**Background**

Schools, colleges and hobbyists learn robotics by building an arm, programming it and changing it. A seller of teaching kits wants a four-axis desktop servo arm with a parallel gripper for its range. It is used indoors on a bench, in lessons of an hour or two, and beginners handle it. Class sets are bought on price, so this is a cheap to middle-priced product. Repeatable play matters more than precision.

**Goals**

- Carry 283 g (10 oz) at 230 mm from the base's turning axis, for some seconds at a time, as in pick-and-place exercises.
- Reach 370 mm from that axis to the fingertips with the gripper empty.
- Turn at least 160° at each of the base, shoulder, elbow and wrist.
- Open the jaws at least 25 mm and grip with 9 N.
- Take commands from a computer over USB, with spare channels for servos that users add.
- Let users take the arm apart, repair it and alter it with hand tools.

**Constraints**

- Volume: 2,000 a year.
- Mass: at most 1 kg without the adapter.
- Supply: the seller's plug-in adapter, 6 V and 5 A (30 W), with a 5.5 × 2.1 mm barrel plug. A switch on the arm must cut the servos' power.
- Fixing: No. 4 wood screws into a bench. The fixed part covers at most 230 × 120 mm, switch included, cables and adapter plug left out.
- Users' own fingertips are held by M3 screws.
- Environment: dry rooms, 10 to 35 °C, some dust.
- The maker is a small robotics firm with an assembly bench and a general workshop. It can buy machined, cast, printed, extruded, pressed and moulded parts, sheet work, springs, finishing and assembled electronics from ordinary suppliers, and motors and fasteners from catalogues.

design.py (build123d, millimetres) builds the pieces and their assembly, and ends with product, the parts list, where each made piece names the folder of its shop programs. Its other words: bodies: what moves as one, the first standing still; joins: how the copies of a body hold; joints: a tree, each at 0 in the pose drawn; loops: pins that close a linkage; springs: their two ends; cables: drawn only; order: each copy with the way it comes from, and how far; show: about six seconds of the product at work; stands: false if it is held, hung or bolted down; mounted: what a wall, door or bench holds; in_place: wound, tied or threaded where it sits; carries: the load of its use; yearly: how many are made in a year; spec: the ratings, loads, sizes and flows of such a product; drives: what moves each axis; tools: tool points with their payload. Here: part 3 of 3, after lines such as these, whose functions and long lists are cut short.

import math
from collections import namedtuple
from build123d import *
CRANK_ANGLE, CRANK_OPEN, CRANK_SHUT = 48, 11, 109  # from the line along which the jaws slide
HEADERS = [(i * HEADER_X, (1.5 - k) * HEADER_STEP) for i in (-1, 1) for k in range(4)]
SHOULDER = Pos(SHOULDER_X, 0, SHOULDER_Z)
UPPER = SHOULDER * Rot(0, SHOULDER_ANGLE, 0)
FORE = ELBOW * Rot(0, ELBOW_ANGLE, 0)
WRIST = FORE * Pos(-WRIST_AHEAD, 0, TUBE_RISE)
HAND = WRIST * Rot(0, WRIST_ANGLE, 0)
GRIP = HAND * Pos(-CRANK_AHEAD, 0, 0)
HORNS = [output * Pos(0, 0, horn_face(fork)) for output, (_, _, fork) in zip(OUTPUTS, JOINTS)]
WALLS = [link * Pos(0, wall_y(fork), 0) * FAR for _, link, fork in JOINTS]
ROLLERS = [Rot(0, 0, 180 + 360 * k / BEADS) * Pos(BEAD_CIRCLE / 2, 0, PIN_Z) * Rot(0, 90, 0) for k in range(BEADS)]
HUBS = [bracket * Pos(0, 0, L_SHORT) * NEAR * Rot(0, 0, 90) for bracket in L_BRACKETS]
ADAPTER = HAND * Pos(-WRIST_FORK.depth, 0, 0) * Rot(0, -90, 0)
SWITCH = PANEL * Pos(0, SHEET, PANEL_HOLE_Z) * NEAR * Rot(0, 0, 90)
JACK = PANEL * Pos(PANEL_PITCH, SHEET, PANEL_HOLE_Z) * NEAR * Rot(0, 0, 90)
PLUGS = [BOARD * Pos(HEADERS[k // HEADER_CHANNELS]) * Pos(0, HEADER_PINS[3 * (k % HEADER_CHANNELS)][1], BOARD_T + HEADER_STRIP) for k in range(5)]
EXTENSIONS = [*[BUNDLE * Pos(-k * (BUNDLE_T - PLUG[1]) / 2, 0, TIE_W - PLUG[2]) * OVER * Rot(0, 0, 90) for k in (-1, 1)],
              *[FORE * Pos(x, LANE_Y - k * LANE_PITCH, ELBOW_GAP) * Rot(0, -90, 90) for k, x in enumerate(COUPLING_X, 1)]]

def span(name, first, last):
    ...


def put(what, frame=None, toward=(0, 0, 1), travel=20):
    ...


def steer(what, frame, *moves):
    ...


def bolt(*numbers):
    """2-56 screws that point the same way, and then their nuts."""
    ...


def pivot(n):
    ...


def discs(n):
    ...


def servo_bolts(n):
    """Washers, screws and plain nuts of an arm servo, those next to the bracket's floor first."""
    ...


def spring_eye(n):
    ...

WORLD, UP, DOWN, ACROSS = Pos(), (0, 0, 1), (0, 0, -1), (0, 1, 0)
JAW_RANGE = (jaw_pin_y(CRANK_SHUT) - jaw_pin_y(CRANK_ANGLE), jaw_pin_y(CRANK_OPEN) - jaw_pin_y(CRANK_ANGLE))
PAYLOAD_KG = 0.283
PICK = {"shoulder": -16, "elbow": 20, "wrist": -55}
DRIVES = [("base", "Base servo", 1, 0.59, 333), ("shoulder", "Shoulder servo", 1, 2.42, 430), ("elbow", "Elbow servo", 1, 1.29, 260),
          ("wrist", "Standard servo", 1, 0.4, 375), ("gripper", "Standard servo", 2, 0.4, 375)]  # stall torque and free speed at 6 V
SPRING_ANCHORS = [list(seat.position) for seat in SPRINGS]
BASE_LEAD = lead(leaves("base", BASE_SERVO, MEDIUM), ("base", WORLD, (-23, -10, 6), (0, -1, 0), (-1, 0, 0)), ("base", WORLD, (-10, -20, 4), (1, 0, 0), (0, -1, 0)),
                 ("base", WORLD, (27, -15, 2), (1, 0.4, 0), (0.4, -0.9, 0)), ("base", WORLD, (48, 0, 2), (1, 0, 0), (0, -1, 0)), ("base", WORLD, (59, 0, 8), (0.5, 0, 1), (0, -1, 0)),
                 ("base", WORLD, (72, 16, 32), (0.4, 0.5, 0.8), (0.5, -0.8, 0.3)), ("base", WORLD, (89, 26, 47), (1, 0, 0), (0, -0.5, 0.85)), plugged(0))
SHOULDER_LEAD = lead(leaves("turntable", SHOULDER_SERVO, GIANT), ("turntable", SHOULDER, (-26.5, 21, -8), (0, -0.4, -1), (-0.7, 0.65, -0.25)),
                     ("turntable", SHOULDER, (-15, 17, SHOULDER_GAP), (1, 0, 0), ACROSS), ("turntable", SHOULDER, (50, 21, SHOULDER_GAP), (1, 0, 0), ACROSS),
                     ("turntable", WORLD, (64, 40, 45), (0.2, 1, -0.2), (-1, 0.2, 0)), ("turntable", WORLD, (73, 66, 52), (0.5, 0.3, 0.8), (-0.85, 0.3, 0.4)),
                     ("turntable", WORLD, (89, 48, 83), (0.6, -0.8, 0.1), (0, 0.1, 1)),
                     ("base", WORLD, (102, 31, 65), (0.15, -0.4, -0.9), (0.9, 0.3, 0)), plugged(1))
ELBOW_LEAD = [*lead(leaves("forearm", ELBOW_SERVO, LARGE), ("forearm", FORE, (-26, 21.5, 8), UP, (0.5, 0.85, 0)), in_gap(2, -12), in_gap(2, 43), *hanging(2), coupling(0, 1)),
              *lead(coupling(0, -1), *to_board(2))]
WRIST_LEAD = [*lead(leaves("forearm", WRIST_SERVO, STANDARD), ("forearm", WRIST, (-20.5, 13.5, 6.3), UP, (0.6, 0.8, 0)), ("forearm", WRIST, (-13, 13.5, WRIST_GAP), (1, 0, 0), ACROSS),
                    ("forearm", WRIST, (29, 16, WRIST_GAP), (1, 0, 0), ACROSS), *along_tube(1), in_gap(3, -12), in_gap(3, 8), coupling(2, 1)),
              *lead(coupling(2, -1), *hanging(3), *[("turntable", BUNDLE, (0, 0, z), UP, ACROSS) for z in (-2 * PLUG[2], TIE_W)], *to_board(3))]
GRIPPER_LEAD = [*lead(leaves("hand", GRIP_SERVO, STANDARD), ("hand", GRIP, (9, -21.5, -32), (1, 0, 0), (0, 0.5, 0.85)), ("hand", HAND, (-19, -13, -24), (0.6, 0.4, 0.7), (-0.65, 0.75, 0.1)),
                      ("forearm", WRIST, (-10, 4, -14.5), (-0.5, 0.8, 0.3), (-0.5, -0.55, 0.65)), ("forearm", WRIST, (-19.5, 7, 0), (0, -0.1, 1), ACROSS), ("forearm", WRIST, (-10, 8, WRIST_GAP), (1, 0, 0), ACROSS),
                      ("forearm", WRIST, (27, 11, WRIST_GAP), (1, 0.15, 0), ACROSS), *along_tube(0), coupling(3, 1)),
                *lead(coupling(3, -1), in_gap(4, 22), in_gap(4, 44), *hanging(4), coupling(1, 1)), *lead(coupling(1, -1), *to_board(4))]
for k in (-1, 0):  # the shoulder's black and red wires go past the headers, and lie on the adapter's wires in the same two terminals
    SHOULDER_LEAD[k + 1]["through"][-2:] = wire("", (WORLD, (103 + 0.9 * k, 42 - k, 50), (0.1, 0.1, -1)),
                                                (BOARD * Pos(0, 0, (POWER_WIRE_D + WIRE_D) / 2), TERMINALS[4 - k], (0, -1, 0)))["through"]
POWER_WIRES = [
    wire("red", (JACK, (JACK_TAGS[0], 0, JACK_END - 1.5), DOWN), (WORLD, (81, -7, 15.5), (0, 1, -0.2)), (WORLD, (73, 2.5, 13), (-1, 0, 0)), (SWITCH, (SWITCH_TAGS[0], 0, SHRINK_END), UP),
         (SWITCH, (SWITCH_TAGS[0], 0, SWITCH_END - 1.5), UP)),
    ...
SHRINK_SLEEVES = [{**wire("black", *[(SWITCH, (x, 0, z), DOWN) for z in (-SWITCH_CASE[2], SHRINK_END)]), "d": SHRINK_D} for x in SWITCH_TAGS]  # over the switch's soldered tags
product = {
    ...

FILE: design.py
    # The two springs are linked to each other and work in series. From and to are the pair's anchors, and each spring takes half of the way between them:
    # 68 mm and 3.9 N with the elbow square, 127 mm and 12.5 N at most, or up to 14 N with the bends over the corners. They are wound with initial tension,
    # and hang slack in their closed loops only with the arm leaning far back.
    # Beyond 17 degrees of forward lean or 20 of the elbow's fold they bend over a servo's round corner, and with the elbow nearly straight over the upper arm's webs
    "springs": [{"copy": "Spring-1", "from": ["turntable", SPRING_ANCHORS[0]], "to": ["forearm", SPRING_ANCHORS[1]]},
                {"copy": "Spring-2", "from": ["forearm", SPRING_ANCHORS[1]], "to": ["turntable", SPRING_ANCHORS[0]]}],
    # Supply: 6 V, 5 A from an adapter in the jack; the adapter's current limit is the only fuse. The centre pin goes through the toggle switch, the arm's only stop,
    # to terminal VS1+, and the sleeve to VS1-, in three wires of 18 AWG. VS1 feeds the middle pins of the first bank of headers and a regulator that gives the logic 5 V, 0.1 A;
    # the second bank is spare, and takes a supply of its own or a jumper.
    # Each servo has its own driver and potentiometer inside, and takes ground, 6 V and its pulse from one channel through a lead of 22 AWG:
    # channel 0 base (1.2 A at stall), 1 shoulder (6 A), 2 elbow (1.8 A), 3 wrist (0.8 A), 4 gripper (0.8 A). There are no brakes.
    # The shoulder takes only its pulse from its channel. Its ground and 6 V come straight from VS1's terminals, because a plug and its pins bear only 3 A.
    # Holding the payload they take 4.9 A. When several start together the adapter limits the current, and the logic runs on from its own reservoir and from USB.
    # Each servo's lead is 300 long. The elbow's has an extension of 200, the wrist's one of 457, and the gripper's one of 305 and one of 200
    # The slack loops at wrist, elbow and base hang free; their points are given on the nearest link
    "cables": [*BASE_LEAD, *SHOULDER_LEAD, *ELBOW_LEAD, *WRIST_LEAD, *GRIPPER_LEAD, *POWER_WIRES, *SHRINK_SLEEVES],
    # Each servo is driven to its middle before its horn goes on, and its lug screws are tightened once the C bracket has centred it. The two pivots' lock nuts are set for
    # just enough drag to stop wobble, and the turntable's centre screw until it lies on all beads. Screws that go into metal and touch no plastic get thread locker.
    # The nuts between a servo and an L bracket are held with flat pliers, the cap nuts with the jaws shut.
    # The elbow's lug screw that lies under the leg goes in straight with the elbow square, not from the side
    "order": [
        put("Base shell-1"),
        put(["Base servo case-1", "Base servo output-1"], WORLD, DOWN, 50),
        put(span("Large tapping screw", 1, 4), WORLD, DOWN, 45),
        *[step for n, roller in enumerate(ROLLERS, 1) for step in ({"group": f"roller {n}", "steps": [put(f"Bead pin-{n}"), put(f"Bead-{n}", roller, UP, 10)]}, put(f"@roller {n}", WORLD, UP, 10))],
        {"group": "turntable", "steps": [put("Turntable-1"), put("Shoulder bracket-1", WORLD), *bolt(1, 2, 3, 4), *pivot(1)]},
        put("@turntable", WORLD),
        put("Centre screw-1", WORLD),
        {"group": "carrier", "steps": [
            put("Carrier-1"), put(span("Standoff", 1, 4), WORLD), put(span("Socket screw", 3, 6), WORLD, DOWN, 10),
            put("Switch bracket-1", WORLD), put(span("Panel screw", 1, 2), WORLD, DOWN, 12), put(span("Lock nut", 3, 4), WORLD),
            steer(["Switch bush-1", "Switch case-1", "Switch terminals-1", "Switch lever-1"], SWITCH, (0, 0, -8.2), (2.8, 0, -12)), steer("Switch nut-1", SWITCH, (0, 0, 6.8), (-3.2, 0, 12)),
            put(["Jack bush-1", "Jack body-1", "Jack terminals-1"], JACK, DOWN, 15), put("Jack nut-1", JACK, UP, 8),
            {"group": "controller", "steps": [put("Controller board-1"), *[put([f"Header strip-{n}", *span("Header pins", 3 * n - 2, 3 * n)], WORLD, UP, 10) for n in range(1, len(HEADERS) + 1)]]},
            put("@controller", WORLD), put(span("Socket screw", 7, 10), WORLD)]},
        put("@carrier", WORLD, (1, 0, 0), 60),
        {"group": "upper arm", "steps": [put("Lower C bracket-1"), put("Upper C bracket-1", UPPER), *bolt(5, 6), *discs(1), *discs(2)]},
        steer("@upper arm", UPPER, (0, 13, 0), (0, 0, 50)),
        put("Lock nut-1", WALLS[0], UP, 8),
        {"group": "forearm", "steps": [
            {"group": "elbow end", "steps": [put("L bracket-1"), put("Hub-1", HUBS[0]), *bolt(11, 12), put("Elbow bracket-1", FORE, (1, 0, 0), 45), *bolt(7, 8), *pivot(2)]},
            {"group": "wrist end", "steps": [put("L bracket-2"), put("Hub-2", HUBS[1]), *bolt(13, 14), put("Wrist bracket-1", FORE, (-1, 0, 0), 45), *bolt(9, 10),
                                             put("Bearing post-1", WALLS[2], DOWN, 10)]},
            put("Tube-1"), put("@elbow end", HUBS[0], DOWN), put("@wrist end", HUBS[1], DOWN), put(span("Socket screw", 1, 2), FORE, DOWN, 10)]},
        steer("@forearm", FORE, (0, -13, 0), (0, 0, 50)),
        put("Lock nut-2", WALLS[1], UP, 8),
        {"group": "shoulder servo", "steps": [put(["Shoulder servo case-1", "Shoulder servo output-1"]), put("Giant horn-1", HORNS[0])]},
        steer("@shoulder servo", SHOULDER, (0, 0, 33), (90, 0, 0)),
        put([*span("Large tapping screw", 5, 6), "Centre screw-2"], HORNS[0]),
        *servo_bolts(1),
        {"group": "elbow servo", "steps": [put(["Elbow servo case-1", "Elbow servo output-1"]), put("Round horn-1", HORNS[1])]},
        steer("@elbow servo", FORE, (0, 0, -30), (70, 0, -30)),
        put([*span("Small tapping screw", 1, 2), "Centre screw-3"], HORNS[1]),
        *servo_bolts(2),
        {"group": "gripper", "steps": [
            put("Gripper body-1"),
            {"group": "left jaw", "steps": [put("Left jaw-1"), put(span("Finger insert", 1, 2), GRIP, ACROSS), put("Jaw pad-1", GRIP, (0, -1, 0), 5)]},
            {"group": "right jaw", "steps": [put("Right jaw-1"), put(span("Finger insert", 3, 4), GRIP, (0, -1, 0)), put("Jaw pad-2", GRIP, ACROSS, 5)]},
            put("@left jaw", GRIP, ACROSS, 30), put("@right jaw", GRIP, (0, -1, 0), 30), put(span("Link", 1, 2), GRIP, UP, 10),
            put(["Standard servo case-2", "Standard servo output-2"], GRIP, DOWN, 30), put("Crank-1", GRIP, UP, 15), put("Centre screw-4", GRIP, UP, 15)]},
        {"group": "hand", "steps": [
            put("Wrist C bracket-1"), put(["Bearing outer ring-1", "Bearing inner ring-1"], WALLS[2], DOWN, 8), put("Gripper adapter-1", ADAPTER), *bolt(15, 16),
            put("@gripper", ADAPTER), put(span("Cap nut", 1, 2), GRIP), put("Cap nut-3", GRIP, DOWN), put(span("Button screw", 1, 3), ADAPTER, DOWN, 12)]},
        put(["Standard servo case-1", "Standard servo output-1"], WRIST, DOWN, 40),
        *servo_bolts(3),
        put("Round horn-2", HORNS[2]),
        put("@hand", HAND, (-1, 0, 0), 45),
        put("Servo screw-8", WALLS[2], UP, 12),
        put(span("Small tapping screw", 3, 4), HORNS[2]),
        *[put(f"Servo plug-{n}", WORLD) for n in range(1, len(PLUGS) + 1)],
        *[{"group": f"extension {n}", "steps": [put(f"Extension end-{n}"), put(f"Servo plug-{len(PLUGS) + n}", seat, UP, 8)]} for n, seat in enumerate(EXTENSIONS, 1)],
        *[put(f"@extension {n}", EXTENSIONS[n - 1], DOWN, travel) for n, travel in ((1, 30), (2, 30), (4, 70), (3, 40))],
        {"put": [*span("Tube tie", 1, 2), "Bundle tie-1"], "in_place": "tied"},
        *spring_eye(1),
        *spring_eye(2),
    ],
    "show": [
        {"move": {"base": -35, "gripper": CRANK_ANGLE - CRANK_OPEN, "elbow": 25, "wrist": -35}, "seconds": 0.9},
        {"move": PICK, "seconds": 0.9},
        {"move": {"gripper": -45}, "seconds": 0.5},
        {"move": {"shoulder": 4, "elbow": 33, "wrist": -10}, "seconds": 0.9},
        {"move": {"base": 60}, "seconds": 1.1},
        {"move": PICK, "seconds": 0.9},
        {"move": {"gripper": CRANK_ANGLE - CRANK_OPEN}, "seconds": 0.4},
        {"move": {"base": 0, "shoulder": 0, "elbow": 0, "wrist": 0, "gripper": 0}, "seconds": 1},
    ],
    "stands": False,
    "mounted": ["Base shell-1", "Carrier-1"],  # four no. 4 wood screws go through the tabs into the bench; the carrier lies on the rear tabs, under two of them
    "carries": [{"on": ["Left jaw-1", "Right jaw-1"], "newtons": round(9.81 * PAYLOAD_KG, 1)}],
    "spec": {"grams": 879, "volts": 6, "watts": 30,
             "loads": [{"joint": joint, "newton_metres": stall} for joint, _, _, stall, _ in DRIVES],  # a knock or a hand turns a servo back at about its stall torque
             "work": [{"drive": "gripper", "by": "motor", "out": "left jaw", "travel": round(JAW_RANGE[1] - JAW_RANGE[0], 1), "newtons": 9, "rated": 400}]},
}
